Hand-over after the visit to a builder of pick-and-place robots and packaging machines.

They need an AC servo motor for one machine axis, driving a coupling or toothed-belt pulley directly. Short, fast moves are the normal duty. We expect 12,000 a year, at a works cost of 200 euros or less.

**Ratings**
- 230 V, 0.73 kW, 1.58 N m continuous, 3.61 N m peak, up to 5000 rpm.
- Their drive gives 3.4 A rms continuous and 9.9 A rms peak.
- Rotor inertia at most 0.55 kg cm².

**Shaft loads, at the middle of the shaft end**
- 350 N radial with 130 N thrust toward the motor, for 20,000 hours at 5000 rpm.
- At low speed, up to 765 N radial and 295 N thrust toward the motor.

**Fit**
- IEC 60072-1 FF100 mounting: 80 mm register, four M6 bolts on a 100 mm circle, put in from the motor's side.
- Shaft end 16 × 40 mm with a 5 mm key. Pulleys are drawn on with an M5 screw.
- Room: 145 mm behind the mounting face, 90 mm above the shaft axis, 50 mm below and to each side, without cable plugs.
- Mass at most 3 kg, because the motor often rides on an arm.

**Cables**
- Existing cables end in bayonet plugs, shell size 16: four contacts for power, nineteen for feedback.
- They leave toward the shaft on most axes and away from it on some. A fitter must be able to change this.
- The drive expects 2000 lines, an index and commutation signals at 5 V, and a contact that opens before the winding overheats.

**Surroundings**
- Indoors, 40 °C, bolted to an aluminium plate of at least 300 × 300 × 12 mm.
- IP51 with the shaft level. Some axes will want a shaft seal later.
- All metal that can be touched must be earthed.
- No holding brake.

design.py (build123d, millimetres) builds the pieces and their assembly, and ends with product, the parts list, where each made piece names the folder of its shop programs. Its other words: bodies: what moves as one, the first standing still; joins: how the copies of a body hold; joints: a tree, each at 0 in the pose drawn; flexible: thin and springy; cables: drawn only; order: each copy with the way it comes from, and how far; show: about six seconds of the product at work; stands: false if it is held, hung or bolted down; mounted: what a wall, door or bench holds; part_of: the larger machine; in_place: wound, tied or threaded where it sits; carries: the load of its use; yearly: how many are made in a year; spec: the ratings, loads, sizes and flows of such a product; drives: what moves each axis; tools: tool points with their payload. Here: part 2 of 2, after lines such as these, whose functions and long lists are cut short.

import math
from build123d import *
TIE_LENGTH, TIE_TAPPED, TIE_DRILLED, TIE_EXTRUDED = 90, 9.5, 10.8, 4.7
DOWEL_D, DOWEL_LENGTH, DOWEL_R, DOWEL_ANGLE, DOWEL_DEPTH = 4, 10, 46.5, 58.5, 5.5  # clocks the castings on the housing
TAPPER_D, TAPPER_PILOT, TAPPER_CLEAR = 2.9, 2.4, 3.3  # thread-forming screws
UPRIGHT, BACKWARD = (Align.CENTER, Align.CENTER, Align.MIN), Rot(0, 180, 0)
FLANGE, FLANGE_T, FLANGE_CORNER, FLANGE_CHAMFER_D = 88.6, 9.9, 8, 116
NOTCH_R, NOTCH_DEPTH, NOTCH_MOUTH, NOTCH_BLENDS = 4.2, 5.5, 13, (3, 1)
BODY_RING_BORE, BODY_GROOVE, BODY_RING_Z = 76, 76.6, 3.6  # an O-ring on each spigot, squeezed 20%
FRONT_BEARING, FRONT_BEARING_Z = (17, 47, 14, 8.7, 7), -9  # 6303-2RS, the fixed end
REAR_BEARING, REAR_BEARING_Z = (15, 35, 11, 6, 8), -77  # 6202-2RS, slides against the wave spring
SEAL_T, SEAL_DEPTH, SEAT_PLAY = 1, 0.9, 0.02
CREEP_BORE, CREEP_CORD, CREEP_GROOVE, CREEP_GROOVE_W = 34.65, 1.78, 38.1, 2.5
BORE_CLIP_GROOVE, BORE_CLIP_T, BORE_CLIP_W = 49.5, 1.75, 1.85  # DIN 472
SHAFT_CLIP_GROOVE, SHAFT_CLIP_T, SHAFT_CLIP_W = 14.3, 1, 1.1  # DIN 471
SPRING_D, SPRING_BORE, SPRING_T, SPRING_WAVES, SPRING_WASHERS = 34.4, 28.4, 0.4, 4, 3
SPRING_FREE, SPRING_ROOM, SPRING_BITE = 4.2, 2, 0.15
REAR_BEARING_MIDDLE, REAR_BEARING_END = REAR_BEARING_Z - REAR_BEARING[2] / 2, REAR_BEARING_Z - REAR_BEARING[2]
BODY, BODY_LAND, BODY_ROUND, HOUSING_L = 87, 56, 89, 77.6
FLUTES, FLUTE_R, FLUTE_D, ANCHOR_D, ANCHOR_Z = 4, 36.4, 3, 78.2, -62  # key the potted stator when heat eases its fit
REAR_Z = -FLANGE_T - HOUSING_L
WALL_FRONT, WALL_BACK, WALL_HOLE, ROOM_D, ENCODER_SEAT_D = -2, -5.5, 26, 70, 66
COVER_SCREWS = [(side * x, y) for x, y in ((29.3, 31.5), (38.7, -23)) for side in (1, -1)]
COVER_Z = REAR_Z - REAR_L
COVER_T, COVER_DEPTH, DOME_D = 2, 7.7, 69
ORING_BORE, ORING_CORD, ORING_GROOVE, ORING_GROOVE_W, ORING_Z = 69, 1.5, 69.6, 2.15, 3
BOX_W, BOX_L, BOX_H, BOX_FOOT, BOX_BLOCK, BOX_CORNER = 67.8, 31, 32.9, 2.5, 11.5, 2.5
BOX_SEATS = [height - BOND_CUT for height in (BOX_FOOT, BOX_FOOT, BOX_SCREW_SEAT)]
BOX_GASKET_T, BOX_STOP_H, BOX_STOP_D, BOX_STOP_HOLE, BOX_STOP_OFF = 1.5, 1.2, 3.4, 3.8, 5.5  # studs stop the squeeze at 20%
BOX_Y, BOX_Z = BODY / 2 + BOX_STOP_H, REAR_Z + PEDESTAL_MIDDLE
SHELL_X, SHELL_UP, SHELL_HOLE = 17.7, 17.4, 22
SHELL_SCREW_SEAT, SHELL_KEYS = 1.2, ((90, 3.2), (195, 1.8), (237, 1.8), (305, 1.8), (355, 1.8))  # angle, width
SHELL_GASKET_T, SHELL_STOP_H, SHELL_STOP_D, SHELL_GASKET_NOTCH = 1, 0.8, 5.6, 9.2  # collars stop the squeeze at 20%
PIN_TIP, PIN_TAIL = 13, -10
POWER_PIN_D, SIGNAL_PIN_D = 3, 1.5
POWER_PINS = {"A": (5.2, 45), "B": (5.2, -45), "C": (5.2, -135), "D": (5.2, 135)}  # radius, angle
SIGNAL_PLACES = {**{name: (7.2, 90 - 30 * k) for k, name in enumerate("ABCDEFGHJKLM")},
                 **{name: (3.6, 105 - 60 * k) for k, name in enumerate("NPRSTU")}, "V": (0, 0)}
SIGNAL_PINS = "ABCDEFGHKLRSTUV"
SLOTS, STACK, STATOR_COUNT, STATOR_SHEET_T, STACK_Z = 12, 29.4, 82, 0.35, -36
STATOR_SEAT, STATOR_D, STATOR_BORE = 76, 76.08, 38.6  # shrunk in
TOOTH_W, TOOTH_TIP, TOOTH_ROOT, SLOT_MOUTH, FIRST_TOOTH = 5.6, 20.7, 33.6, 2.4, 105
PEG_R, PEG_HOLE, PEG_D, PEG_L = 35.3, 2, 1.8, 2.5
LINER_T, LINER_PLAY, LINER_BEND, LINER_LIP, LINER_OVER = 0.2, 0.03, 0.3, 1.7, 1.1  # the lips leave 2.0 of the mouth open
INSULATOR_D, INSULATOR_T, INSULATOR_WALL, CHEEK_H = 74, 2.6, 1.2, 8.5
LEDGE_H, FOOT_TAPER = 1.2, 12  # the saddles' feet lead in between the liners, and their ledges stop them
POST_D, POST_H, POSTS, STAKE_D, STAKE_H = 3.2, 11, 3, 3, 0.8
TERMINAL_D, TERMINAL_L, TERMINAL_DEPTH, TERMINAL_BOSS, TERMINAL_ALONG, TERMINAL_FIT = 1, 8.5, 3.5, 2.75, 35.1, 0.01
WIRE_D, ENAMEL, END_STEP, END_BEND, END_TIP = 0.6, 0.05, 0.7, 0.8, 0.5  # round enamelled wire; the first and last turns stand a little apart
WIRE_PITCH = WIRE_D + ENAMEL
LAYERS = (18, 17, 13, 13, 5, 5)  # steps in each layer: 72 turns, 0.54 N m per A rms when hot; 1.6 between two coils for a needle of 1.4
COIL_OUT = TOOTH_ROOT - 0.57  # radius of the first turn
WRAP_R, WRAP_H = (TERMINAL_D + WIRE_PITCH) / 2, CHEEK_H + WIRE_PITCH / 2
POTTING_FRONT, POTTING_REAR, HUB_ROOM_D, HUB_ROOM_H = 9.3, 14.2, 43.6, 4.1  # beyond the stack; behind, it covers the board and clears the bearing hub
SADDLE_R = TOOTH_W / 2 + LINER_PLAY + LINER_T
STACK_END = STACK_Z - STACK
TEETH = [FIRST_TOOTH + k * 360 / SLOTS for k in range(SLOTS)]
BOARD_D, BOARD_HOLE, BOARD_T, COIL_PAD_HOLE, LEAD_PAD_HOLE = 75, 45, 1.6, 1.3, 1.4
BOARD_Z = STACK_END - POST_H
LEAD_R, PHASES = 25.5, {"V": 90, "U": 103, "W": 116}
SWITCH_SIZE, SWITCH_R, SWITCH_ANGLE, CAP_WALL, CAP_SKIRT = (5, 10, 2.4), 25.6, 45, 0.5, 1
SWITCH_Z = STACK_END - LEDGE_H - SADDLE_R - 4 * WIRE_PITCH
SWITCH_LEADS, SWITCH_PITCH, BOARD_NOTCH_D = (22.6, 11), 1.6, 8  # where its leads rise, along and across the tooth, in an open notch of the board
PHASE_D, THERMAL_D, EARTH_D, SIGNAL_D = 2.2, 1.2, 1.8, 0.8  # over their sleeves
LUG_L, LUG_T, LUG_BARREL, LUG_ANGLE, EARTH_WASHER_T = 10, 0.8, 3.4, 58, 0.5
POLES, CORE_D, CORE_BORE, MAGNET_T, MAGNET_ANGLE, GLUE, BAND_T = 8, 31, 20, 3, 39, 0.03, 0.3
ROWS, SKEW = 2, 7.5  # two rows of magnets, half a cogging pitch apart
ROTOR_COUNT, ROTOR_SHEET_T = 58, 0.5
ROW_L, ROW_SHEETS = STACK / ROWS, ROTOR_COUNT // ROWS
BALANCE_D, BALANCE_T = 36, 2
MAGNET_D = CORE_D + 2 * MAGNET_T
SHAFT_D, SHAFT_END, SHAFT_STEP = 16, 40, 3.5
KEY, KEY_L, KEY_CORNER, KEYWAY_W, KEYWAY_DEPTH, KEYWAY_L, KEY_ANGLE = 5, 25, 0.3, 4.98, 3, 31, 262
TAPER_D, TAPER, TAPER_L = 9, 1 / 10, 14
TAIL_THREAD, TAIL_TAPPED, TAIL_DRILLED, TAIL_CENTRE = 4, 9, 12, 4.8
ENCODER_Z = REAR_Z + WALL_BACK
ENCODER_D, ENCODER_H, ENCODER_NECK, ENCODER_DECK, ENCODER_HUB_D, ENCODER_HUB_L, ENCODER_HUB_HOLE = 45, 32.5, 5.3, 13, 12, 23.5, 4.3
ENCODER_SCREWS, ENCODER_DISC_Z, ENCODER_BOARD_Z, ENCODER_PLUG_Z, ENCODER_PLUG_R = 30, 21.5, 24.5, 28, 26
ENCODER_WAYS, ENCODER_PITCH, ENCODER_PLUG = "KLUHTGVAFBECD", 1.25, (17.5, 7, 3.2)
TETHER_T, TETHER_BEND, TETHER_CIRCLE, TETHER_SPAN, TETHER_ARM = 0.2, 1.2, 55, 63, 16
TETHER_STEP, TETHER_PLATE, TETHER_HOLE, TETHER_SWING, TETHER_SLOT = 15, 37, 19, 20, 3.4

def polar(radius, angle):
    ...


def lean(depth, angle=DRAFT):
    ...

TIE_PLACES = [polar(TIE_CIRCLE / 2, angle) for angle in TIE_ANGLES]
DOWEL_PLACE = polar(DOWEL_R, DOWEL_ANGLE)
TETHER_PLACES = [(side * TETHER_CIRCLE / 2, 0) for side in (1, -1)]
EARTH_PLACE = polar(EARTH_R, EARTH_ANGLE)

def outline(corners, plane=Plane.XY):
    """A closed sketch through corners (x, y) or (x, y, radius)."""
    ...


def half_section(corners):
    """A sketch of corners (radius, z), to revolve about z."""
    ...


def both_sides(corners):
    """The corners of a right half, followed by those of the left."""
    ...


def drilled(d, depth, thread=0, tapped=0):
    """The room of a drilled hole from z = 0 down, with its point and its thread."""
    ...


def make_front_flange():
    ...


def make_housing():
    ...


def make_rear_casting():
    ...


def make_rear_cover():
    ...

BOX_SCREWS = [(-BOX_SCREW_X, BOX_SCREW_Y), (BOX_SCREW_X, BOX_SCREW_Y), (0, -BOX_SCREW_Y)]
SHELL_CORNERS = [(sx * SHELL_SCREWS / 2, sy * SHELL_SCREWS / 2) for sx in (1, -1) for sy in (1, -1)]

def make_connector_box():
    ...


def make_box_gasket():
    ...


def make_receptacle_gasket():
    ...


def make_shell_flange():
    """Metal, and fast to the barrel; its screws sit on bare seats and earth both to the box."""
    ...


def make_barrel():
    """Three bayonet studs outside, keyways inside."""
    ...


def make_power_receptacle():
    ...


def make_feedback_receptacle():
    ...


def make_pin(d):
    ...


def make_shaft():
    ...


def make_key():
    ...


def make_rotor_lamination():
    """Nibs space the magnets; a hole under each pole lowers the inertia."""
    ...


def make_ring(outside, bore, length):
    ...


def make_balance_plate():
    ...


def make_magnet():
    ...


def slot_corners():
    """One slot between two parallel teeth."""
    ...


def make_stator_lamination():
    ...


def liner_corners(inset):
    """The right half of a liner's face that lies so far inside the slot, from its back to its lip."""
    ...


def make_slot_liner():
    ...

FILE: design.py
def make_front_insulator():
    """A ring with a saddle and two cheeks for each coil, on a tapered foot; three pegs clock it on the stack."""
    root, tip, ledge = TOOTH_ROOT + 0.05, TOOTH_TIP - 0.05, Plane.XY.offset(LEDGE_H)
    with BuildSketch() as ring:
        Circle(INSULATOR_D / 2)
        RegularPolygon(root, SLOTS, major_radius=False, rotation=180 / SLOTS, mode=Mode.SUBTRACT)
    with BuildPart() as tooth:
        with BuildSketch(Plane.YZ.offset(tip - 0.5)), Locations((0, LEDGE_H)):
            Circle(SADDLE_R)
        extrude(amount=root - tip + 1)
        split(bisect_by=ledge, keep=Keep.TOP)
        with BuildSketch(ledge), Locations(((root + tip) / 2, 0)):
            Rectangle(root - tip + 1.4, TOOTH_W)
        extrude(amount=-LEDGE_H, taper=FOOT_TAPER)
        for middle, width, height in ((tip - INSULATOR_WALL / 2, 8.4, 6), (root + INSULATOR_WALL / 2 + 0.1, 13, CHEEK_H)):
            with BuildSketch(ledge) as cheek, Locations((middle, 0)):
                RectangleRounded(INSULATOR_WALL, width, 0.4)
            extrude(amount=height - LEDGE_H, taper=0.8)
            extrude(cheek.sketch, amount=-LEDGE_H, taper=FOOT_TAPER / 2)
        with BuildSketch(), Locations(((root + tip) / 2, 0)):
            RectangleRounded(root - tip - 0.6, TOOTH_W - 2 * INSULATOR_WALL, 1)
        extrude(amount=LEDGE_H + SADDLE_R - 1.5, taper=10, mode=Mode.SUBTRACT)
    with BuildPart() as insulator:
        extrude(ledge * ring.sketch, amount=INSULATOR_T - LEDGE_H, taper=1)
        extrude(ledge * ring.sketch, amount=-LEDGE_H, taper=FOOT_TAPER)
        with PolarLocations(0, SLOTS):
            add(tooth.part)
        with Locations((0, 0, -PEG_L)), PolarLocations(PEG_R, POSTS):
            Cone(PEG_D / 2 - 0.15, PEG_D / 2, PEG_L, align=UPRIGHT)
    return insulator.part


def make_rear_insulator(staked=True):
    """As the front one, with sockets for the terminal pins, and three posts whose studs lead the connection board on and are heat-staked over it."""
    with BuildPart() as insulator:
        add(make_front_insulator())
        with PolarLocations(0, SLOTS), Locations([(along, -across) for along, across in TERMINALS]):
            with Locations((0, 0, INSULATOR_T)):
                Cone(TERMINAL_BOSS / 2, TERMINAL_BOSS / 2 - 0.06, CHEEK_H - INSULATOR_T, align=UPRIGHT)
            with Locations((0, 0, CHEEK_H)):
                Hole((TERMINAL_D - TERMINAL_FIT) / 2, TERMINAL_DEPTH)
        with Locations((0, 0, INSULATOR_T)), PolarLocations(PEG_R, POSTS):
            Cone(POST_D / 2, POST_D / 2 - 0.1, POST_H - INSULATOR_T, align=UPRIGHT)
        with Locations((0, 0, POST_H)), PolarLocations(PEG_R, POSTS):
            Cylinder(PEG_D / 2, BOARD_T, align=UPRIGHT)
            with Locations((0, 0, BOARD_T)):
                if staked:
                    Cylinder(STAKE_D / 2, STAKE_H, align=UPRIGHT)
                else:
                    Cone(PEG_D / 2, PEG_D / 2 - 0.1, 1.1 * STAKE_H * (STAKE_D / PEG_D) ** 2, align=UPRIGHT)
    return insulator.part


def make_terminal_pin():
    with BuildPart() as pin:
        Cylinder(TERMINAL_D / 2, TERMINAL_L, align=UPRIGHT)
        chamfer(pin.edges().filter_by(GeomType.CIRCLE), 0.3)
    return pin.part


def coil_turns():
    """Each turn of a coil: its radius in the motor, how far from the tooth's middle it runs forward and back, and its step."""
    layers = [0] + [k for k, count in enumerate(LAYERS) for _ in range(count)]
    across = lambda layer: SADDLE_R + (layer + 0.5) * WIRE_PITCH
    turns, along = [], COIL_OUT
    for n, (layer, following) in enumerate(zip(layers, layers[1:] + layers[-1:])):
        step = (END_STEP if n in (0, len(layers) - 1) else WIRE_PITCH) * (1 if following % 2 else -1)
        turns.append((along, across(layer), across(following), step))
        along += step
    return turns


COIL_TURNS = coil_turns()
COIL_ENDS = [COIL_TURNS[0][:2], (COIL_OUT, -COIL_TURNS[-1][2])]
TERMINALS = [(TERMINAL_ALONG, across + WRAP_R) for _, across in COIL_ENDS]


def coil_end(along, across):
    start, level = (along, across, -STACK / 2 - LEDGE_H), -STACK / 2 - WRAP_H
    with BuildPart() as end:
        with BuildLine():
            run = FilletPolyline(start, (along, across, level), (TERMINAL_ALONG, across, level), radius=END_BEND)
            hook = ThreePointArc(run @ 1, (TERMINAL_ALONG + WRAP_R, across + WRAP_R, level), (TERMINAL_ALONG, across + 2 * WRAP_R, level))
            Line(hook @ 1, hook @ 1 - Vector(END_TIP, 0))
        with BuildSketch(Plane(start)):
            Circle(WIRE_D / 2)
        sweep()
    return end.part


def make_coil():
    """Layer wound round one tooth: the turns climb at the front and advance on their way back through the slot."""
    straight = STACK / 2 + LEDGE_H
    with BuildSketch() as section:
        Circle(WIRE_D / 2)
    wire_at = lambda x, y, z: Pos(x, y, z) * Rot(0, 0, math.copysign(90, y)) * section.sketch
    lengths = [coil_end(*end) for end in COIL_ENDS]
    with BuildPart() as coil:
        for n, (x, forward, back, step) in enumerate(COIL_TURNS, 1):
            run = Vector(step, 0, -2 * straight)
            lengths += [extrude(wire_at(x, forward, -straight), amount=2 * straight, mode=Mode.PRIVATE),
                        revolve(wire_at(x, forward, straight), Axis((0, (forward - back) / 2, straight), (1, 0, 0)), 180, mode=Mode.PRIVATE),
                        extrude(wire_at(x, -back, straight), amount=run.length, dir=run, mode=Mode.PRIVATE)]
            if n < len(COIL_TURNS):
                lengths.append(revolve(wire_at(x + step, -back, -straight), Axis((0, 0, -straight), (1, 0, 0)), 180, mode=Mode.PRIVATE))
        add(Solid.fuse(*(length.solid() for length in lengths), glue=True), clean=False)
    return coil.part


def on_tooth(place, angle):
    """A place along and across the tooth at that angle, in motor coordinates."""
    return tuple(Vector(place).rotate(Axis.Z, angle))[:2]


def on_board(x, y):
    """The board's parts look to the rear, so its x runs against the motor's."""
    return -x, y


COIL_PADS = [[on_board(*on_tooth(pin, tooth)) for pin in TERMINALS] for tooth in TEETH]
LEAD_PLACES = {phase: polar(LEAD_R, angle) for phase, angle in PHASES.items()}
STAKE_PLACES = [on_board(*polar(PEG_R, tooth)) for tooth in TEETH[::SLOTS // POSTS]]
BOARD_NOTCH = on_board(*on_tooth(SWITCH_LEADS, SWITCH_ANGLE))


def board_opening():
    with BuildSketch() as opening:
        Circle(BOARD_HOLE / 2)
        with Locations(BOARD_NOTCH):
            Circle(BOARD_NOTCH_D / 2)
        fillet(opening.vertices().sort_by_distance(BOARD_NOTCH)[:2], 1)
    return opening.sketch


def make_connection_board():
    with BuildPart() as board:
        with BuildSketch():
            Circle(BOARD_D / 2)
            add(board_opening(), mode=Mode.SUBTRACT)
        extrude(amount=BOARD_T)
        with Locations([pad for pads in COIL_PADS for pad in pads]):
            Hole(COIL_PAD_HOLE / 2)
        with Locations([on_board(*place) for place in LEAD_PLACES.values()]):
            Hole(LEAD_PAD_HOLE / 2)
        with Locations(STAKE_PLACES):
            Hole(PEG_HOLE / 2)
    return board.part


def make_thermal_switch():
    with BuildPart() as switch:
        with Locations((0, 0, CAP_WALL)):
            Box(*SWITCH_SIZE, align=UPRIGHT)
        fillet(switch.edges().filter_by(Axis.Y), 0.5)
    return switch.part


def cap_room():
    width, length, height = SWITCH_SIZE
    with BuildPart() as room:
        with Locations((0, (CAP_SKIRT - CAP_WALL) / 2)):
            Box(width + 2 * CAP_WALL, length + CAP_WALL + CAP_SKIRT, height + 2 * CAP_WALL, align=UPRIGHT)
    return room.part


def make_switch_cap():
    """Open only toward the leads: reinforced insulation between the winding and the feedback circuit."""
    with BuildPart() as cap:
        add(cap_room())
        with Locations((0, 0), (0, 2 * CAP_SKIRT)):
            add(make_thermal_switch(), mode=Mode.SUBTRACT)
    return cap.part


FRONT_INSULATOR = Pos(0, 0, STACK_Z) * Rot(0, 0, FIRST_TOOTH)
REAR_INSULATOR = Pos(0, 0, STACK_END) * Rot(0, 0, FIRST_TOOTH) * Rot(180, 0, 0)
COIL_PLACES = [Pos(0, 0, STACK_Z - STACK / 2) * Rot(0, 0, tooth) for tooth in TEETH]
TERMINAL_PLACES = [Pos(*on_tooth(pin, tooth), STACK_END - CHEEK_H + TERMINAL_DEPTH) * BACKWARD for tooth in TEETH for pin in TERMINALS]
SWITCH = Rot(0, 0, SWITCH_ANGLE) * Pos(SWITCH_R, 0, SWITCH_Z) * BACKWARD
BOARD = Pos(0, 0, BOARD_Z) * BACKWARD
POTTING_END = STACK_END - POTTING_REAR


def switch_way(side, end):
    """A lead's corners, from the switch through the board's notch to z = end."""
    (along, across), off, level = SWITCH_LEADS, side * SWITCH_PITCH / 2, SWITCH_Z - CAP_WALL - SWITCH_SIZE[2] / 2
    rise = on_tooth((along + off, across), SWITCH_ANGLE)
    return [(*on_tooth((SWITCH_R + off, SWITCH_SIZE[1] / 2), SWITCH_ANGLE), level), (*rise, level), (*rise, end)]


def coil_room():
    """What a coil takes up in the resin: a step for each pair of layers, and its two ends."""
    with BuildPart() as room:
        for layer in range(1, len(LAYERS), 2):
            radius = SADDLE_R + (layer + 1) * WIRE_PITCH
            first = min(x for x, forward, back, _ in COIL_TURNS if max(forward, back) > radius - 2 * WIRE_PITCH) - WIRE_PITCH / 2
            with BuildSketch(Plane.YZ.offset(first)):
                SlotCenterToCenter(STACK + 2 * LEDGE_H, 2 * radius, rotation=90)
            extrude(amount=TOOTH_ROOT + INSULATOR_WALL / 2 - first)
        with Locations((0, 0, -STACK / 2 - WRAP_H - WIRE_PITCH / 2)):
            with Locations([(along + END_BEND / 2, across) for along, across in COIL_ENDS]):
                Box(WIRE_PITCH + END_BEND + 0.2, WIRE_PITCH + 0.1, WRAP_H - 1, align=UPRIGHT)
            with Locations(TERMINALS):
                Box(2 * WRAP_R + WIRE_PITCH + 0.2, 2 * WRAP_R + WIRE_PITCH + 0.1, WIRE_PITCH + 0.1, align=UPRIGHT)
    return room.part


def lead_rooms():
    """Where the leads of the phases and of the switch stand in the resin."""
    with BuildPart() as rooms:
        with Locations((0, 0, POTTING_END - 1)), Locations(list(LEAD_PLACES.values())):
            Cylinder(PHASE_D / 2 + 0.1, BOARD_Z - POTTING_END + 1, align=UPRIGHT)
        for side in (1, -1):
            with BuildLine() as way:
                FilletPolyline(switch_way(side, POTTING_END - 1), radius=3.2 * THERMAL_D)
            with BuildSketch(Plane(way.wire() @ 0, z_dir=way.wire() % 0)):
                Circle(THERMAL_D / 2 + 0.05)
            sweep()
    return rooms.part


def lined_slot():
    """The room inside a liner, and out through the slot's mouth."""
    inner = liner_corners(LINER_PLAY + LINER_T)
    half = [*((*p, LINER_BEND) for p in inner[1:3]), inner[3], liner_corners(0)[3], *(p[:2] for p in slot_corners()[3:5])]
    return outline([*reversed(both_sides(half)), (*inner[0], LINER_BEND)])


def make_potting(embedded):
    """Poured round a mandrel; it holds the coils, leads their heat to the housing, covers every live pad and grips the leads."""
    with BuildPart() as potting:
        for z, height in ((STACK_Z, POTTING_FRONT), (POTTING_END, POTTING_REAR)):
            with Locations((0, 0, z)):
                Cylinder(ANCHOR_D / 2 + 1, height, align=UPRIGHT)
        with Locations((0, 0, POTTING_END)):
            Cylinder(HUB_ROOM_D / 2, HUB_ROOM_H, align=UPRIGHT, mode=Mode.SUBTRACT)
        with BuildSketch(Plane.XY.offset(STACK_END - LINER_OVER)), PolarLocations(0, SLOTS):
            add(outline(both_sides(liner_corners(0))[:-1]))
        extrude(amount=STACK + 2 * LINER_OVER, mode=Mode.SUBTRACT)
        with BuildSketch(Plane.XY.offset(STACK_END - LINER_OVER)), PolarLocations(0, SLOTS):
            add(lined_slot())
        extrude(amount=STACK + 2 * LINER_OVER)
        Hole(STATOR_BORE / 2)
        room = coil_room()
        add(embedded, mode=Mode.SUBTRACT)
        add([place * room for place in COIL_PLACES], mode=Mode.SUBTRACT)
        add([SWITCH * cap_room(), lead_rooms()], mode=Mode.SUBTRACT)
    return potting.part.solids().sort_by(SortBy.VOLUME)[-1]  # the hollows under the saddles stay empty


# ================================================================ Encoder (bought) and its tether
def make_encoder_base():
    with BuildPart() as base:
        with BuildSketch(Plane.XY.offset(ENCODER_NECK)):
            Circle(11.5)
            SlotOverall(ENCODER_SCREWS + 7, 7, rotation=90)
        extrude(amount=ENCODER_DECK - ENCODER_NECK)
        rim = ENCODER_D / 2 - 1
        revolve(half_section([(0, ENCODER_DECK), (rim, ENCODER_DECK), (rim, ENCODER_BOARD_Z), (rim - 1.5, ENCODER_BOARD_Z),
                              (rim - 1.5, ENCODER_DISC_Z - 3), (0, ENCODER_DISC_Z - 3)]), Axis.Z)
        with Locations((0, -15, ENCODER_DISC_Z - 3)):
            Cylinder(2.4, 2.2, align=UPRIGHT)  # light source
        Hole(ENCODER_HUB_D / 2 + 0.025)
        with Locations([Pos(0, side * ENCODER_SCREWS / 2, ENCODER_NECK) * Rot(180, 0, 0) for side in (1, -1)]):
            add(drilled(2.5, 8.5, 3, 7), mode=Mode.SUBTRACT)
    return base.part


def make_encoder_hub():
    r = ENCODER_HUB_D / 2
    with BuildPart() as hub:
        revolve(half_section([(TAPER_D / 2, 0), (7.6, 0), (7.6, ENCODER_NECK - 0.3), (r, ENCODER_NECK - 0.3), (r, ENCODER_DISC_Z - 2.7), (9, ENCODER_DISC_Z - 2.7),
                              (9, ENCODER_DISC_Z), (r, ENCODER_DISC_Z), (r, ENCODER_HUB_L), (ENCODER_HUB_HOLE / 2, ENCODER_HUB_L), (ENCODER_HUB_HOLE / 2, 18.5),
                              ((TAPER_D - 15 * TAPER) / 2, 18.5), ((TAPER_D - 15 * TAPER) / 2, 15)]), Axis.Z)
    return hub.part


def make_encoder_board():
    """Light sensors face the disc; line drivers and the keyed socket stand behind."""
    with BuildPart() as board:
        add(make_ring(ENCODER_D - 2.4, ENCODER_HUB_D + 2, 1.2))
        with Locations((0, -15, -1.5)):
            Box(7, 7, 1.5, align=UPRIGHT)
        with Locations((-13.5, 0, 1.2), (13.5, 0, 1.2)):
            Box(4, 10, 1.5, align=UPRIGHT)
        with Locations((0, 20, ENCODER_PLUG_Z - ENCODER_BOARD_Z)):
            Box(ENCODER_PLUG[0] + 2, 7.4, 4.6)
            with Locations((0, ENCODER_PLUG_R - 20)):
                add(make_encoder_plug(), mode=Mode.SUBTRACT)
    return board.part


def make_encoder_cap():
    r = ENCODER_D / 2
    with BuildPart() as cap:
        revolve(half_section([(r - 1, ENCODER_DECK), (r, ENCODER_DECK), (r, ENCODER_H, 0.8), (6.5, ENCODER_H), (6.5, ENCODER_H - 1), (r - 1, ENCODER_H - 1)]), Axis.Z)
        with Locations((0, r, ENCODER_DECK)):
            Box(ENCODER_PLUG[0] + 2.4, 10, ENCODER_PLUG_Z + 2.5 - ENCODER_DECK, align=UPRIGHT, mode=Mode.SUBTRACT)
    return cap.part


def make_encoder_plug():
    with BuildPart() as plug:
        Box(*ENCODER_PLUG, align=(Align.CENTER, Align.MAX, Align.CENTER))
        chamfer(plug.edges().filter_by(Axis.Y).group_by(Axis.Z)[-1], 0.8)  # key
    return plug.part


def tether_plate(reach):
    """The tether's outline, with arms that end at reach."""
    root, arm, ear = TETHER_STEP - 3.5, TETHER_ARM / 2, TETHER_PLATE / 2
    return both_sides([(3.5, -ear, 3), (root, -arm, 1.5), (reach, -arm, 2), (reach, arm, 2), (root, arm, 1.5), (3.5, ear, 3)])


def make_tether():
    """Stiff against turning, soft along the shaft; the slots give the encoder its alignment."""
    inner, outer, edge = TETHER_BEND, TETHER_BEND + TETHER_T, TETHER_SPAN / 2
    side_view = both_sides([(TETHER_STEP - TETHER_T, ENCODER_NECK - TETHER_T, inner), (TETHER_STEP - TETHER_T, 0, outer), (edge, 0),
                            (edge, TETHER_T), (TETHER_STEP, TETHER_T, inner), (TETHER_STEP, ENCODER_NECK, outer)])
    with BuildPart() as tether:
        extrude(outline(side_view, Plane.XZ), amount=TETHER_PLATE, both=True)
        extrude(outline(tether_plate(edge)), amount=ENCODER_DECK, both=True, mode=Mode.INTERSECT)
        Hole(TETHER_HOLE / 2)
        with PolarLocations(ENCODER_SCREWS / 2, 2, 90):
            Hole(TETHER_SLOT / 2)
        with BuildSketch():
            for angle in (0, 180):
                SlotArc(CenterArc((0, 0), TETHER_CIRCLE / 2, angle - TETHER_SWING / 2, TETHER_SWING, mode=Mode.PRIVATE), TETHER_SLOT)
        extrude(amount=TETHER_T, mode=Mode.SUBTRACT)
    return tether.part


# ================================================================ Standard parts
def raceway(bearing):
    """Radius of the ball track, of a ball, and of the inner and outer shoulders."""
    bore, outside, _, ball, _ = bearing
    track = (bore + outside) / 4
    return track, ball / 2, track - 0.38 * ball, track + 0.48 * ball


def make_bearing_ring(bearing, outer):
    bore, outside, width, _, _ = bearing
    track, ball, *shoulders = raceway(bearing)
    seat, shoulder, corner = (outside if outer else bore) / 2, shoulders[outer], 0.07 * width
    with BuildPart() as ring:
        revolve(half_section([(seat, -width / 2, corner), (shoulder, -width / 2), (shoulder, width / 2), (seat, width / 2, corner)]), Axis.Z)
        Torus(track, ball + 0.02, mode=Mode.SUBTRACT)
    return ring.part


def make_bearing_balls(bearing):
    track, ball, _, _ = raceway(bearing)
    with BuildPart() as balls:
        revolve(half_section([(track - 1, -0.5), (track + 1, -0.5), (track + 1, 0.5), (track - 1, 0.5)]), Axis.Z)  # cage
        with PolarLocations(track, bearing[4]):
            Sphere(ball)
    return balls.part


def make_bearing_seal(bearing):
    _, _, inner, outer = raceway(bearing)
    return make_ring(2 * outer, 2 * inner + 0.05, SEAL_T)


def seal_places(bearing):
    return [Pos(0, 0, side * (bearing[2] / 2 - SEAL_DEPTH) - SEAL_T / 2) for side in (1, -1)]


def make_circlip(groove, thickness, beam, eye):
    """beam: its width opposite the gap, negative for a clip in a bore."""
    r = groove / 2
    with BuildPart() as clip:
        with BuildSketch():
            circles = sorted([(r, 0), (r + 0.75 * beam, -0.25 * beam)], reverse=True)
            for (radius, x), mode in zip(circles, (Mode.ADD, Mode.SUBTRACT)):
                with Locations((x, 0)):
                    Circle(radius, mode=mode)
            lug, middle = 1.15 * eye, r + math.copysign(1.2 * eye, beam)
            eyes = [(math.sqrt(middle ** 2 - (1.6 * lug) ** 2), side * 1.6 * lug) for side in (1, -1)]
            with Locations((r, 0)):
                Rectangle(r, 3.2 * lug, mode=Mode.SUBTRACT)
            with Locations(eyes):
                Circle(lug)
                Circle(eye / 2, mode=Mode.SUBTRACT)
        extrude(amount=thickness)
    return clip.part


def make_wave_spring():
    """Drawn as fitted, a little into both its seats; the washers are welded together at their crests."""
    weld = 0.05
    step = (SPRING_ROOM + 2 * SPRING_BITE - weld) / SPRING_WASHERS
    swing = (step + weld - SPRING_T) / 2
    rims = [Edge.make_spline([(*polar(d / 2, a), swing * math.cos(math.radians(SPRING_WAVES * a)) - SPRING_T / 2) for a in range(0, 360, 9)], periodic=True)
            for d in (SPRING_D, SPRING_BORE)]
    washer = Solid.extrude(Face.make_surface_from_curves(*rims), (0, 0, SPRING_T))
    with BuildPart() as spring:
        for k in range(SPRING_WASHERS):
            add(Pos(0, 0, (k - (SPRING_WASHERS - 1) / 2) * step) * Rot(0, 0, k * 180 / SPRING_WAVES) * washer)
    return spring.part


def make_dowel():
    with BuildPart() as dowel:
        Cylinder(DOWEL_D / 2, DOWEL_LENGTH, align=UPRIGHT)
        chamfer(dowel.edges().filter_by(GeomType.CIRCLE), 0.4)
    return dowel.part


def make_o_ring(bore, cord=ORING_CORD):
    with BuildPart() as ring:
        Torus((bore + cord) / 2, cord / 2)
    return ring.part


def make_earth_lug():
    with BuildPart() as lug:
        with BuildSketch():
            Circle(4)
            Rectangle(LUG_L, 3, align=(Align.MIN, Align.CENTER))
            Circle(2.15, mode=Mode.SUBTRACT)
        extrude(amount=LUG_T)
        with Locations((LUG_L - 2, 0, LUG_BARREL / 2 + 0.1)):
            Cylinder(LUG_BARREL / 2, 4, rotation=(0, 90, 0))
    return lug.part


def make_screw(d, length, head_d, head_h, socket=0):
    """A socket cap screw, or without a socket a cross-recessed pan head."""
    with BuildPart() as screw:
        revolve(half_section([(0, -length), (0.38 * d, -length), (d / 2, 0.12 * d - length), (d / 2, 0), (head_d / 2, 0),
                              (head_d / 2, head_h, 0.1 * d if socket else 0.6 * head_h), (0, head_h)]), Axis.Z)
        with BuildSketch(Plane.XY.offset(head_h)):
            if socket:
                RegularPolygon(socket / 2, 6, major_radius=False)
            else:
                Rectangle(d, 0.25 * d)
                Rectangle(0.25 * d, d)
        extrude(amount=-0.55 * head_h, mode=Mode.SUBTRACT)
    return screw.part


# ================================================================ Places
def sheet_places(count, thickness):
    """Evenly through the stack, with room for coat and varnish between the sheets."""
    return [Pos(0, 0, STACK_Z - thickness - k * (STACK - thickness) / (count - 1)) for k in range(count)]


MOTOR = Location(Plane((0, 0, FLANGE / 2), x_dir=(0, 1, 0), z_dir=(1, 0, 0)))
ROTOR = MOTOR * Rot(0, 0, KEY_ANGLE)
STATOR_SHEET_PLACES = sheet_places(STATOR_COUNT, STATOR_SHEET_T)
TURNED_OVER = Pos(0, 0, ROTOR_SHEET_T) * Rot(180, 0, 0)
ROTOR_SHEET_PLACES = [place if k < ROW_SHEETS else place * TURNED_OVER for k, place in enumerate(sheet_places(ROTOR_COUNT, ROTOR_SHEET_T))]
MAGNET_PLACES = [Pos(0, 0, STACK_Z - (row + 1) * ROW_L) * Rot(0, 0, (0.5 - row) * SKEW + k * 360 / POLES - MAGNET_ANGLE / 2)
                 for row in range(ROWS) for k in range(POLES)]
FRONT_RACE, REAR_RACE = MOTOR * Pos(0, 0, FRONT_BEARING_Z - FRONT_BEARING[2] / 2), MOTOR * Pos(0, 0, REAR_BEARING_MIDDLE)
ENCODER = MOTOR * Pos(0, 0, ENCODER_Z) * BACKWARD
BOX = MOTOR * Location(Plane((0, BOX_Y, BOX_Z), x_dir=(1, 0, 0), z_dir=(0, 1, 0)))
SHELL_Y, SHELL_Z = BOX_Y + SHELL_UP, BOX_Z + BOX_L / 2 + SHELL_STOP_H
SHELLS = POWER, FEEDBACK = [MOTOR * Pos(side * SHELL_X, SHELL_Y, SHELL_Z) for side in (-1, 1)]

if __name__ == "__main__":
    stator_lamination, rotor_lamination, slot_liner, coil = make_stator_lamination(), make_rotor_lamination(), make_slot_liner(), make_coil()
    balance_plate, magnet, barrel, receptacle_gasket = make_balance_plate(), make_magnet(), make_barrel(), make_receptacle_gasket()
    front_insulator, rear_insulator, board = FRONT_INSULATOR * make_front_insulator(), REAR_INSULATOR * make_rear_insulator(), BOARD * make_connection_board()
    terminal_pin, body_ring, shell_flange = make_terminal_pin(), make_o_ring(BODY_RING_BORE), make_shell_flange()
    housing = Pos(0, 0, -FLANGE_T) * make_housing()
    power_pin, signal_pin, dowel = make_pin(POWER_PIN_D), make_pin(SIGNAL_PIN_D), make_dowel()
    front_seal, rear_seal = make_bearing_seal(FRONT_BEARING), make_bearing_seal(REAR_BEARING)
    tie_screw, encoder_screw, tether_screw = make_screw(4, TIE_LENGTH, 7, 4, 3), make_screw(3, 6, 5.5, 3, 2.5), make_screw(3, 6, 5.6, 2.4)
    cover_screw, receptacle_screw = make_screw(TAPPER_D, 9.5, 5.5, 2.4), make_screw(TAPPER_D, 6.5, 5.5, 2.4)
    assembly = Compound(children=[
        MOTOR * make_front_flange(),  # Front flange-1
        MOTOR * housing,  # Housing-1
        MOTOR * Pos(0, 0, REAR_Z) * make_rear_casting(),  # Rear casting-1
        *[MOTOR * Pos(0, 0, z) * body_ring for z in (-FLANGE_T - BODY_RING_Z, REAR_Z + BODY_RING_Z)],  # Body O-ring
        *[MOTOR * Pos(*DOWEL_PLACE, z - DOWEL_LENGTH / 2) * dowel for z in (-FLANGE_T, REAR_Z)],  # Dowel
        *[MOTOR * Pos(x, y, -NOTCH_DEPTH) * tie_screw for x, y in TIE_PLACES],  # Tie screw
        *[MOTOR * place * stator_lamination for place in STATOR_SHEET_PLACES],  # Stator lamination
        *[MOTOR * Rot(0, 0, k * 360 / SLOTS) * Pos(0, 0, STACK_END - LINER_OVER) * slot_liner for k in range(SLOTS)],  # Slot liner
        MOTOR * front_insulator,  # Front insulator-1
        MOTOR * rear_insulator,  # Rear insulator-1
        *[MOTOR * place * terminal_pin for place in TERMINAL_PLACES],  # Terminal pin
        *[MOTOR * place * coil for place in COIL_PLACES],  # Coil
        MOTOR * SWITCH * make_thermal_switch(),  # Thermal switch-1

        MOTOR * SWITCH * make_switch_cap(),  # Switch cap-1
        MOTOR * board,  # Connection board-1
        MOTOR * make_potting([housing, front_insulator, rear_insulator, board, *(place * terminal_pin for place in TERMINAL_PLACES)]),  # Potting-1
        ROTOR * make_shaft(),  # Shaft-1
        ROTOR * Pos(SHAFT_D / 2 - KEYWAY_DEPTH + KEY / 2, 0, SHAFT_END - KEY_L) * make_key(),  # Key-1
        *[ROTOR * place * rotor_lamination for place in ROTOR_SHEET_PLACES],  # Rotor lamination
        *[ROTOR * Pos(0, 0, z) * balance_plate for z in (STACK_Z, STACK_END - BALANCE_T)],  # Balance plate
        *[ROTOR * place * magnet for place in MAGNET_PLACES],  # Magnet
        ROTOR * Pos(0, 0, STACK_END) * make_ring(MAGNET_D + 2 * BAND_T, MAGNET_D, STACK),  # Rotor band-1
        FRONT_RACE * make_bearing_ring(FRONT_BEARING, False),  # Front bearing inner ring-1
        FRONT_RACE * make_bearing_ring(FRONT_BEARING, True),  # Front bearing outer ring-1
        FRONT_RACE * make_bearing_balls(FRONT_BEARING),  # Front bearing balls-1
        *[FRONT_RACE * place * front_seal for place in seal_places(FRONT_BEARING)],  # Front bearing seal
        MOTOR * Pos(0, 0, FRONT_BEARING_Z) * make_circlip(BORE_CLIP_GROOVE, BORE_CLIP_T, -4.4, 2.5),  # Bore circlip-1
        REAR_RACE * make_bearing_ring(REAR_BEARING, False),  # Rear bearing inner ring-1
        REAR_RACE * make_bearing_ring(REAR_BEARING, True),  # Rear bearing outer ring-1
        REAR_RACE * make_bearing_balls(REAR_BEARING),  # Rear bearing balls-1
        *[REAR_RACE * place * rear_seal for place in seal_places(REAR_BEARING)],  # Rear bearing seal
        REAR_RACE * make_o_ring(CREEP_BORE, CREEP_CORD),  # Bearing O-ring-1
        ROTOR * Pos(0, 0, REAR_BEARING_END - SHAFT_CLIP_T) * make_circlip(SHAFT_CLIP_GROOVE, SHAFT_CLIP_T, 2.2, 1.7),  # Shaft circlip-1
        MOTOR * Pos(0, 0, REAR_BEARING_END - SPRING_ROOM / 2) * make_wave_spring(),  # Wave spring-1
        ENCODER * make_tether(),  # Tether-1
        ENCODER * make_encoder_base(),  # Encoder base-1
        ENCODER * make_encoder_hub(),  # Encoder hub-1
        ENCODER * Pos(0, 0, ENCODER_DISC_Z) * make_ring(38, ENCODER_HUB_D, 1),  # Encoder disc-1
        ENCODER * Pos(0, 0, ENCODER_BOARD_Z) * make_encoder_board(),  # Encoder board-1
        ENCODER * make_encoder_cap(),  # Encoder cap-1
        ENCODER * Pos(0, ENCODER_PLUG_R, ENCODER_PLUG_Z) * make_encoder_plug(),  # Encoder plug-1
        ENCODER * Pos(0, 0, ENCODER_HUB_L) * make_screw(TAIL_THREAD, 16, 7, 4, 3),  # Hub screw-1
        *[ENCODER * Pos(0, side * ENCODER_SCREWS / 2, ENCODER_NECK - TETHER_T) * BACKWARD * encoder_screw for side in (1, -1)],  # Encoder screw
        *[ENCODER * Pos(x, y, TETHER_T) * tether_screw for x, y in TETHER_PLACES],  # Tether screw
        MOTOR * Pos(*EARTH_PLACE, ENCODER_Z) * Rot(0, 0, LUG_ANGLE) * Rot(180, 0, 0) * make_earth_lug(),  # Earth lug-1
        MOTOR * Pos(*EARTH_PLACE, ENCODER_Z - LUG_T) * BACKWARD * make_ring(9, 4.3, EARTH_WASHER_T),  # Earth washer-1
        MOTOR * Pos(*EARTH_PLACE, ENCODER_Z - LUG_T - EARTH_WASHER_T) * BACKWARD * make_screw(4, 8, 8, 3.1),  # Earth screw-1
        MOTOR * Pos(0, 0, COVER_Z) * make_rear_cover(),  # Rear cover-1
        MOTOR * Pos(0, 0, COVER_Z + ORING_Z) * make_o_ring(ORING_BORE),  # Cover O-ring-1
        *[MOTOR * Pos(x, y, COVER_Z - COVER_T) * BACKWARD * cover_screw for x, y in COVER_SCREWS],  # Cover screw
        BOX * Pos(0, 0, -(BOX_GASKET_T + BOX_STOP_H) / 2) * make_box_gasket(),  # Box gasket-1
        BOX * make_connector_box(),  # Connector box-1
        *[BOX * Pos(x, y, BOX_SEATS[0]) * cover_screw for x, y in BOX_SCREWS[:2]],  # Box screw
        BOX * Pos(*BOX_SCREWS[2], BOX_SEATS[2]) * make_screw(TAPPER_D, 38, 5.5, 2.4),  # Long box screw-1
        *[shell * Pos(0, 0, -(SHELL_GASKET_T + SHELL_STOP_H) / 2) * receptacle_gasket for shell in SHELLS],  # Receptacle gasket
        POWER * make_power_receptacle(),  # Power receptacle-1
        POWER * shell_flange,  # Power flange-1
        POWER * barrel,  # Power barrel-1
        *[POWER * Pos(*polar(*place)) * power_pin for place in POWER_PINS.values()],  # Power contact
        FEEDBACK * make_feedback_receptacle(),  # Feedback receptacle-1
        FEEDBACK * shell_flange,  # Feedback flange-1
        FEEDBACK * barrel,  # Feedback barrel-1
        *[FEEDBACK * Pos(*polar(*SIGNAL_PLACES[name])) * signal_pin for name in SIGNAL_PINS],  # Signal contact
        *[shell * Pos(x, y, SHELL_SCREW_SEAT) * receptacle_screw for shell in SHELLS for x, y in SHELL_CORNERS],  # Receptacle screw
    ])


# ================================================================ Wiring
def wire(d, colour, *corners):
    """A lead along straight runs between corners in motor coordinates, bent at 3.2 diameters."""
    spots = [(MOTOR * Pos(*corner)).position for corner in corners]
    ways = [(b - a).normalized() for a, b in zip(spots, spots[1:])]
    through = [(spots[0], ways[0])]
    for spot, coming, going in zip(spots[1:], ways, ways[1:]):
        back = lean(3.2 * d, coming.get_angle(going) / 2)
        through += [(spot - coming * back, coming), (spot + going * back, going)]
    through.append((spots[-1], ways[-1]))
    return {"d": d, "finish": f"{colour} plastic", "through": [["stator", [round(v, 2) for v in p], [round(v, 3) for v in way]] for p, way in through]}


def contact(side, place):
    x, y = polar(*place)
    return side * SHELL_X + x, SHELL_Y + y, SHELL_Z + PIN_TAIL


def phase_lead(name, phase, drop, colour):
    x, y, z = contact(-1, POWER_PINS[name])
    pad = LEAD_PLACES[phase]
    return wire(PHASE_D, colour, (x, y, z), (x, y, z - drop), (*pad, z - drop), (*pad, BOARD_Z - BOARD_T))


def earth_lead():
    x, y, z = contact(-1, POWER_PINS["D"])
    along = lambda reach: (*(a + b for a, b in zip(EARTH_PLACE, polar(reach, LUG_ANGLE))), ENCODER_Z - LUG_BARREL / 2 - 0.1)
    return wire(EARTH_D, "green", (x, y, z), (x, y, z - 11.5), (x, ROOM_D / 2 - 3, z - 11.5), along(LUG_L + 7.5), along(LUG_L))


def encoder_lead(way, name):
    x, y, z = contact(1, SIGNAL_PLACES[name])
    across, drop, plug = (way - (len(ENCODER_WAYS) - 1) / 2) * ENCODER_PITCH, z - 8 - (y - SHELL_Y) / 2.5, ENCODER_Z - ENCODER_PLUG_Z
    rim = ENCODER_PLUG_R + 3.5
    return wire(SIGNAL_D, {"K": "red", "L": "black"}.get(name, "grey"), (x, y, z), (x, y, drop), (x, BOX_Y + 3, drop), (across, rim + 4, BOX_Z - 6.3),
                (across, rim, BOX_Z - 6.3), (across, rim, plug), (across, ENCODER_PLUG_R, plug))


def thermal_lead(name, side):
    x, y, z = contact(1, SIGNAL_PLACES[name])
    drop = z - 3.9
    way = switch_way(side, drop)
    return wire(THERMAL_D, "white", *way, (way[-1][0] + 3 + side, BODY / 2 - 5, drop), (SHELL_X + 4 + 1.6 * side, SHELL_Y - 9, drop), (x, y, drop), (x, y, z))


# ================================================================ Product
def copies(name, count, first=1):
    return [f"{name}-{k}" for k in range(first, first + count)]


def made(name, material, finish, **more):
    return {name: {"folder": name.lower().replace(" ", "_"), "material": material, "finish": finish, **more}}


def put(names, way, travel):
    return {"put": [names] if isinstance(names, str) else names, "from": way, "travel": travel}


def stacked(sheets):
    return [{"put": sheets[:1]}, *[put(sheet, REAR, 5) for sheet in sheets[1:]]]


FRONT, REAR, TOP = [1, 0, 0], [-1, 0, 0], [0, 0, 1]
BLACK = "#242528 paint"
SHAFT_MIDDLE = [SHAFT_END / 2, 0, FLANGE / 2]
STATOR_SHEETS, ROTOR_SHEETS = copies("Stator lamination", STATOR_COUNT), copies("Rotor lamination", ROTOR_COUNT)
PACKS = {"front pack": ROTOR_SHEETS[:ROW_SHEETS], "rear pack": ROTOR_SHEETS[ROW_SHEETS:]}
COILS, PINS, MAGNETS = copies("Coil", SLOTS), copies("Terminal pin", 2 * SLOTS), copies("Magnet", ROWS * POLES)
FRONT_BEARING_UNIT, REAR_BEARING_UNIT = "ball bearing 6303-2RS C3 17x47x14", "ball bearing 6202-2RS C3 15x35x11"
BEARING_PARTS = ("inner ring-1", "outer ring-1", "balls-1", "seal-1", "seal-2")
ENCODER_UNIT = "hollow-shaft optical encoder 5 V, 2000 lines, 8-pole commutation"
POWER_UNIT = "bayonet receptacle connector, shell 16, 4 contacts, 500 V 30 A"
SWITCH_UNIT = "bimetal thermal switch, opens at 140 C, 2 A, in a class H insulating cap, 4 kV"
FEEDBACK_UNIT = "bayonet receptacle connector, shell 16, 19 ways, 5 A"

product = {
    "name": "AC servo motor, 0.73 kW, 100 mm bolt circle",
    "yearly": 12000,
    "pieces": {
        **made("Front flange", "aluminium A380", "#6f6d6a aluminium"),  # face and pilot stay bare; the rim is painted black
        **made("Housing", "aluminium 6063-T6", BLACK),
        **made("Rear casting", "aluminium A380", BLACK),
        **made("Rear cover", "aluminium A380", BLACK),
        **made("Connector box", "aluminium A380", BLACK),
        **made("Box gasket", "rubber NBR", "black rubber"),  # 40 Shore A
        **made("Receptacle gasket", "rubber NBR", "black rubber"),  # 40 Shore A
        **made("Shaft", "alloy steel 42CrMo4", "steel"),
        **made("Key", "steel C45", "steel"),
        **made("Rotor lamination", "electrical steel M400-50A", "steel"),
        **made("Stator lamination", "electrical steel M270-35A", "steel"),
        **made("Balance plate", "aluminium 5052-H32", "aluminium"),
        **made("Slot liner", "PPSU", "#efe6c8 plastic"),
        **made("Front insulator", "PPS-GF40", "#d9d2bd plastic"),
        **made("Rear insulator", "PPS-GF40", "#d9d2bd plastic", set=True),
        **made("Coil", "copper", "copper", flexible=True),  # enamelled; soft while it is wound, rigid once potted
        **made("Connection board", "FR4", "green plastic"),
        **made("Tether", "stainless spring steel 301", "stainless steel"),
        "Magnet": {"bought": "neodymium arc magnet N48SH, 3 x 14.6", "finish": "nickel", "grams": 3.8},
        "Rotor band": {"bought": "resin-filled glass banding tape 29.4 x 0.15, two turns", "finish": "#c9b878 plastic", "grams": 2},
        "Potting": {"bought": "heat-conducting epoxy potting resin, alumina filled, 2.3 g/cm3, class H", "finish": "dark grey plastic", "grams": 134},
        "Thermal switch": {"bought": SWITCH_UNIT, "finish": "tin", "grams": 0.8},
        "Switch cap": {"bought": SWITCH_UNIT, "finish": "white plastic", "grams": 0.2},
        "Terminal pin": {"bought": "knurled terminal pin 1 x 8.5, tinned", "finish": "tin", "material": "phosphor bronze"},  # the knurl bites 0.1 into its socket; drawn plain
        "Front bearing inner ring": {"bought": FRONT_BEARING_UNIT, "finish": "steel", "grams": 28},
        "Front bearing outer ring": {"bought": FRONT_BEARING_UNIT, "finish": "steel", "grams": 56},
        "Front bearing balls": {"bought": FRONT_BEARING_UNIT, "finish": "steel", "grams": 25},
        "Front bearing seal": {"bought": FRONT_BEARING_UNIT, "finish": "black plastic", "grams": 3},
        "Rear bearing inner ring": {"bought": REAR_BEARING_UNIT, "finish": "steel", "grams": 12},
        "Rear bearing outer ring": {"bought": REAR_BEARING_UNIT, "finish": "steel", "grams": 22},
        "Rear bearing balls": {"bought": REAR_BEARING_UNIT, "finish": "steel", "grams": 9},
        "Rear bearing seal": {"bought": REAR_BEARING_UNIT, "finish": "black plastic", "grams": 1},
        "Bore circlip": {"bought": "circlip DIN 472 47x1.75", "finish": "blackened steel", "material": "spring steel", "flexible": True},
        "Shaft circlip": {"bought": "circlip DIN 471 15x1", "finish": "blackened steel", "material": "spring steel", "flexible": True},
        "Wave spring": {"bought": f"crest-to-crest wave spring {SPRING_D} x {SPRING_BORE} x {SPRING_T}, free height {SPRING_FREE}, 100 N at {SPRING_ROOM}",
                        "finish": "blackened steel", "material": "spring steel", "flexible": True},
        "Encoder base": {"bought": ENCODER_UNIT, "finish": "aluminium", "grams": 55, "threads": [
            {"male": False, "d": 3, "pitch": 0.5, "from": [0, side * ENCODER_SCREWS / 2, ENCODER_NECK], "to": [0, side * ENCODER_SCREWS / 2, ENCODER_NECK + 7]}
            for side in (1, -1)]},
        "Encoder hub": {"bought": ENCODER_UNIT, "finish": "brass", "grams": 20},
        "Encoder disc": {"bought": ENCODER_UNIT, "finish": "chrome", "grams": 3},
        "Encoder board": {"bought": ENCODER_UNIT, "finish": "green plastic", "grams": 7},
        "Encoder cap": {"bought": ENCODER_UNIT, "finish": "dark grey plastic", "grams": 5},
        "Encoder plug": {"bought": "plug connector, 13 ways, 1.25 pitch", "finish": "white plastic", "grams": 0.5},
        "Earth lug": {"bought": "ring terminal M4, 1 mm2", "finish": "tin", "material": "copper"},
        "Power receptacle": {"bought": POWER_UNIT, "finish": "black plastic", "grams": 9},
        "Power flange": {"bought": POWER_UNIT, "finish": BLACK, "material": "zinc", "grams": 7},
        "Power barrel": {"bought": POWER_UNIT, "finish": "nickel", "grams": 11},
        "Power contact": {"bought": POWER_UNIT, "finish": "gold", "grams": 1.3},
        "Feedback receptacle": {"bought": FEEDBACK_UNIT, "finish": "black plastic", "grams": 9},
        "Feedback flange": {"bought": FEEDBACK_UNIT, "finish": BLACK, "material": "zinc", "grams": 7},
        "Feedback barrel": {"bought": FEEDBACK_UNIT, "finish": "nickel", "grams": 11},
        "Signal contact": {"bought": FEEDBACK_UNIT, "finish": "gold", "grams": 0.3},
        "Bearing O-ring": {"bought": f"ORING {CREEP_BORE}x{CREEP_CORD}"},
        "Body O-ring": {"bought": f"ORING {BODY_RING_BORE}x{ORING_CORD}"},
        "Cover O-ring": {"bought": "ORING 69x1.5"},
        "Dowel": {"bought": "ISO2338 4x10"},
        "Tie screw": {"bought": "ISO4762 M4x90", "finish": "blackened steel"},  # 1.6 N m; this and the next three have a thread-locking patch
        "Hub screw": {"bought": "ISO4762 M4x16"},  # draws the hub onto the taper, which carries the torque
        "Encoder screw": {"bought": "ISO4762 M3x6"},
        "Tether screw": {"bought": "ISO7045 M3x6"},
        "Earth washer": {"bought": "DIN137 M4"},
        "Earth screw": {"bought": "ISO7045 M4x8"},
        "Cover screw": {"bought": "TAPPING 2.9x9.5", "finish": "blackened steel"},
        "Box screw": {"bought": "TAPPING 2.9x9.5", "finish": "blackened steel"},
        "Long box screw": {"bought": "TAPPING 2.9x38", "finish": "blackened steel"},
        "Receptacle screw": {"bought": "TAPPING 2.9x6.5", "finish": "blackened steel"},
    },
    "bodies": {
        "stator": ["Front flange-1"],
        "rotor": ["Shaft-1", "Key-1", *ROTOR_SHEETS, *copies("Balance plate", 2), *MAGNETS, "Rotor band-1", "Front bearing inner ring-1",
                  "Rear bearing inner ring-1", "Shaft circlip-1", "Encoder hub-1", "Encoder disc-1", "Hub screw-1"],
    },
    "joins": [
        *[[a, b, "glue"] for sheets in (STATOR_SHEETS, *PACKS.values()) for a, b in zip(sheets, sheets[1:])],  # bonding varnish, baked
        *[[sheet, "Housing-1", "press"] for sheet in STATOR_SHEETS[3:] + copies("Dowel", 2)],  # the stack is shrunk in; three sheets lie over the relief
        *[[pin, "Rear insulator-1", "press"] for pin in PINS],
        *[[pin, other, "solder"] for k, pin in enumerate(PINS) for other in (COILS[k // 2], "Connection board-1")],
        *[[name, "Potting-1", "glue"] for name in COILS + ["Housing-1", "Front insulator-1", "Rear insulator-1", "Switch cap-1", "Connection board-1"]],
        ["Rear insulator-1", "Connection board-1", "stake"],
        ["Front bearing outer ring-1", "Front flange-1", "glue"],  # retaining compound
        *[["Bearing O-ring-1", name, "press"] for name in ("Rear casting-1", "Rear bearing outer ring-1")],  # squeezed rubber: the ring still slides lengthwise
        ["Encoder plug-1", "Encoder board-1", "press"],  # friction lock
        *[[name, "Shaft-1", "press"] for name in ROTOR_SHEETS + copies("Balance plate", 2) + ["Key-1", "Front bearing inner ring-1", "Rear bearing inner ring-1"]],
        *[[magnet, other, "glue"] for k, magnet in enumerate(MAGNETS)
          for other in ("Rotor band-1", f"Balance plate-{k // POLES + 1}")],  # the same epoxy beds each on the 29 sheets under it
    ],
    "joints": [{"name": "shaft", "type": "hinge", "on": "stator", "moves": "rotor", "at": [FRONT_BEARING_Z, 0, FLANGE / 2], "axis": FRONT}],
    "drives": [{"joint": "shaft", "by": [STATOR_SHEETS[ROW_SHEETS // 2], "Magnet-1"], "rated": 1.58, "peak": 3.61, "speed": 30000, "brake": False}],
    "tools": [{"on": "Shaft-1", "at": SHAFT_MIDDLE, "payload_kg": 36}],
    # Phases: from a 230 V servo drive, 3.4 A rms continuous and 9.9 A rms peak. Power contacts A, B, C (U, V, W; 30 A) are crimped on 0.75 mm2 PTFE
    #   leads (600 V, 200 C) in glass-silicone sleeves, soldered into the connection board and potted; terminal pins, four coils a phase (1.6 ohms),
    #   star point. Fuses, current limit and stop circuit belong to the drive.
    # Earth: power contact D, 0.75 mm2 lead, lug, spring washer and screw on the rear casting's bare wall. Housing, flange and cover meet on bare faces.
    #   The box has two paths: four milled studs on the milled pedestal, and three screws on spot-faced seats. Each receptacle's barrel stands on
    #   its metal flange, whose four screws form their threads in the box.
    # Encoder: 5 V, 0.2 A from the drive on feedback contacts K and L. Pairs A, B and index on A to F, commutation on T, U, V,
    #   screen on G, H spare; thirteen leads to the encoder plug.
    # Thermal switch: to the drive's input by its own two sleeved leads (4 kV), crimped to feedback contacts R and S. There is no brake and no fan.
    # The box's leads need 40 of slack under its hood, so that it lifts and turns round; they are drawn without it
    "cables": [
        phase_lead("A", "U", 9.8, "brown"), phase_lead("B", "V", 7.1, "black"), phase_lead("C", "W", 7.1, "blue"), earth_lead(),
        *[encoder_lead(way, name) for way, name in enumerate(ENCODER_WAYS)],
        thermal_lead("R", 1), thermal_lead("S", -1),
    ],
    "order": [
        {"group": "pinned insulator", "steps": [{"put": ["Rear insulator-1"]}, put(PINS, REAR, 10)]},
        {"group": "wound stator", "steps": [
            *stacked(STATOR_SHEETS), put("Front insulator-1", FRONT, 10), put(copies("Slot liner", SLOTS), REAR, 35), put("@pinned insulator", REAR, 10),
            {"put": COILS, "in_place": "wound"}, put(["Thermal switch-1", "Switch cap-1"], REAR, 10), put("Connection board-1", REAR, 15)]},
        {"group": "housed stator", "steps": [
            {"put": ["Housing-1"]}, put("@wound stator", REAR, 70), {"put": ["Potting-1"], "in_place": "poured"},
            put("Dowel-1", FRONT, 10), put("Dowel-2", REAR, 10)]},
        {"group": "rear end", "steps": [  # the bore centres the spring, and grease keeps it there
            {"put": ["Rear casting-1"]}, put("Wave spring-1", FRONT, 18), put("Bearing O-ring-1", FRONT, 12), put("Body O-ring-2", FRONT, 15)]},
        *[{"group": name, "steps": stacked(sheets)} for name, sheets in PACKS.items()],
        {"group": "rotor", "steps": [
            {"put": ["Shaft-1"]}, put("Balance plate-1", REAR, 80),
            *[put(names, REAR, 80) for names in ("@front pack", MAGNETS[:POLES], "@rear pack", MAGNETS[POLES:])],
            put("Balance plate-2", REAR, 50), {"put": ["Rotor band-1"], "in_place": "wound"},
            put([f"Rear bearing {part}" for part in BEARING_PARTS], REAR, 40), put("Shaft circlip-1", REAR, 25)]},
        {"group": "encoder", "steps": [
            {"put": ["Encoder base-1", "Encoder hub-1", "Encoder disc-1", "Encoder board-1", "Encoder cap-1"]},
            put("Tether-1", FRONT, 15), put(copies("Encoder screw", 2), FRONT, 15)]},
        {"group": "cover", "steps": [{"put": ["Rear cover-1"]}, put("Cover O-ring-1", FRONT, 10)]},
        {"put": ["Front flange-1"]}, put("Body O-ring-1", REAR, 20),
        put([f"Front bearing {part}" for part in BEARING_PARTS], FRONT, 35),
        put("Bore circlip-1", FRONT, 20), put("@rotor", REAR, 80), put("@housed stator", REAR, 110),
        put("@rear end", REAR, 45), put(copies("Tie screw", 4), FRONT, 105),
        # The stator's five leads come up through window, well and gasket, and out through the box's two bores
        put("Box gasket-1", TOP, 10), put("Connector box-1", TOP, 20), put([*copies("Box screw", 2), "Long box screw-1"], TOP, 45),
        # Their crimped contacts click into the receptacles in front of the box; the earth lead and the encoder's plug go in through the bores
        put(copies("Receptacle gasket", 2), FRONT, 10),
        put(["Power receptacle-1", "Power flange-1", "Power barrel-1", *copies("Power contact", len(POWER_PINS))], FRONT, 20),
        put(["Feedback receptacle-1", "Feedback flange-1", "Feedback barrel-1", *copies("Signal contact", len(SIGNAL_PINS))], FRONT, 20),
        put(copies("Receptacle screw", 8), FRONT, 25),
        put("Earth lug-1", REAR, 40), put("Earth washer-1", REAR, 40), put("Earth screw-1", REAR, 45),
        # Phasing: direct current in the winding holds the rotor with its key toward the box; the hub is turned on its taper to the index and screwed tight.
        # The tether's slots then trim the commutation edges to the back-EMF
        put("@encoder", REAR, 40), put("Hub screw-1", REAR, 35), put(copies("Tether screw", 2), REAR, 45),
        {"put": ["Encoder plug-1"], "path": [[0, 0, 6], [-15, 0, 0]]},
        put("@cover", REAR, 20), put(copies("Cover screw", 4), REAR, 20),
        put("Key-1", [0, *polar(1, KEY_ANGLE)], 10),
    ],
    "show": [{"move": {"shaft": 180}, "seconds": 1}, {"move": {"shaft": 90}, "seconds": 0.7},
             {"move": {"shaft": 1170}, "seconds": 3, "steady": True}, {"move": {"shaft": 720}, "seconds": 1.3}],
    "carries": [{"on": ["Shaft-1"], "newtons": 350}],
    "stands": False, "mounted": ["Front flange-1"], "part_of": "servo axis of a robot or machine",
    "spec": {"size": [168.7, FLANGE, None], "grams": 2700, "mates": [["Front flange-1", "PCD 100"]], "volts": 230, "watts": 730, "ip": 51,
             "loads": [{"on": "Shaft-1", "newtons": 765, "way": [0, 0, -1], "at": SHAFT_MIDDLE}, {"on": "Shaft-1", "newtons": 295, "way": REAR, "at": SHAFT_MIDDLE},
                       {"joint": "shaft", "newton_metres": 3.61}]},
}
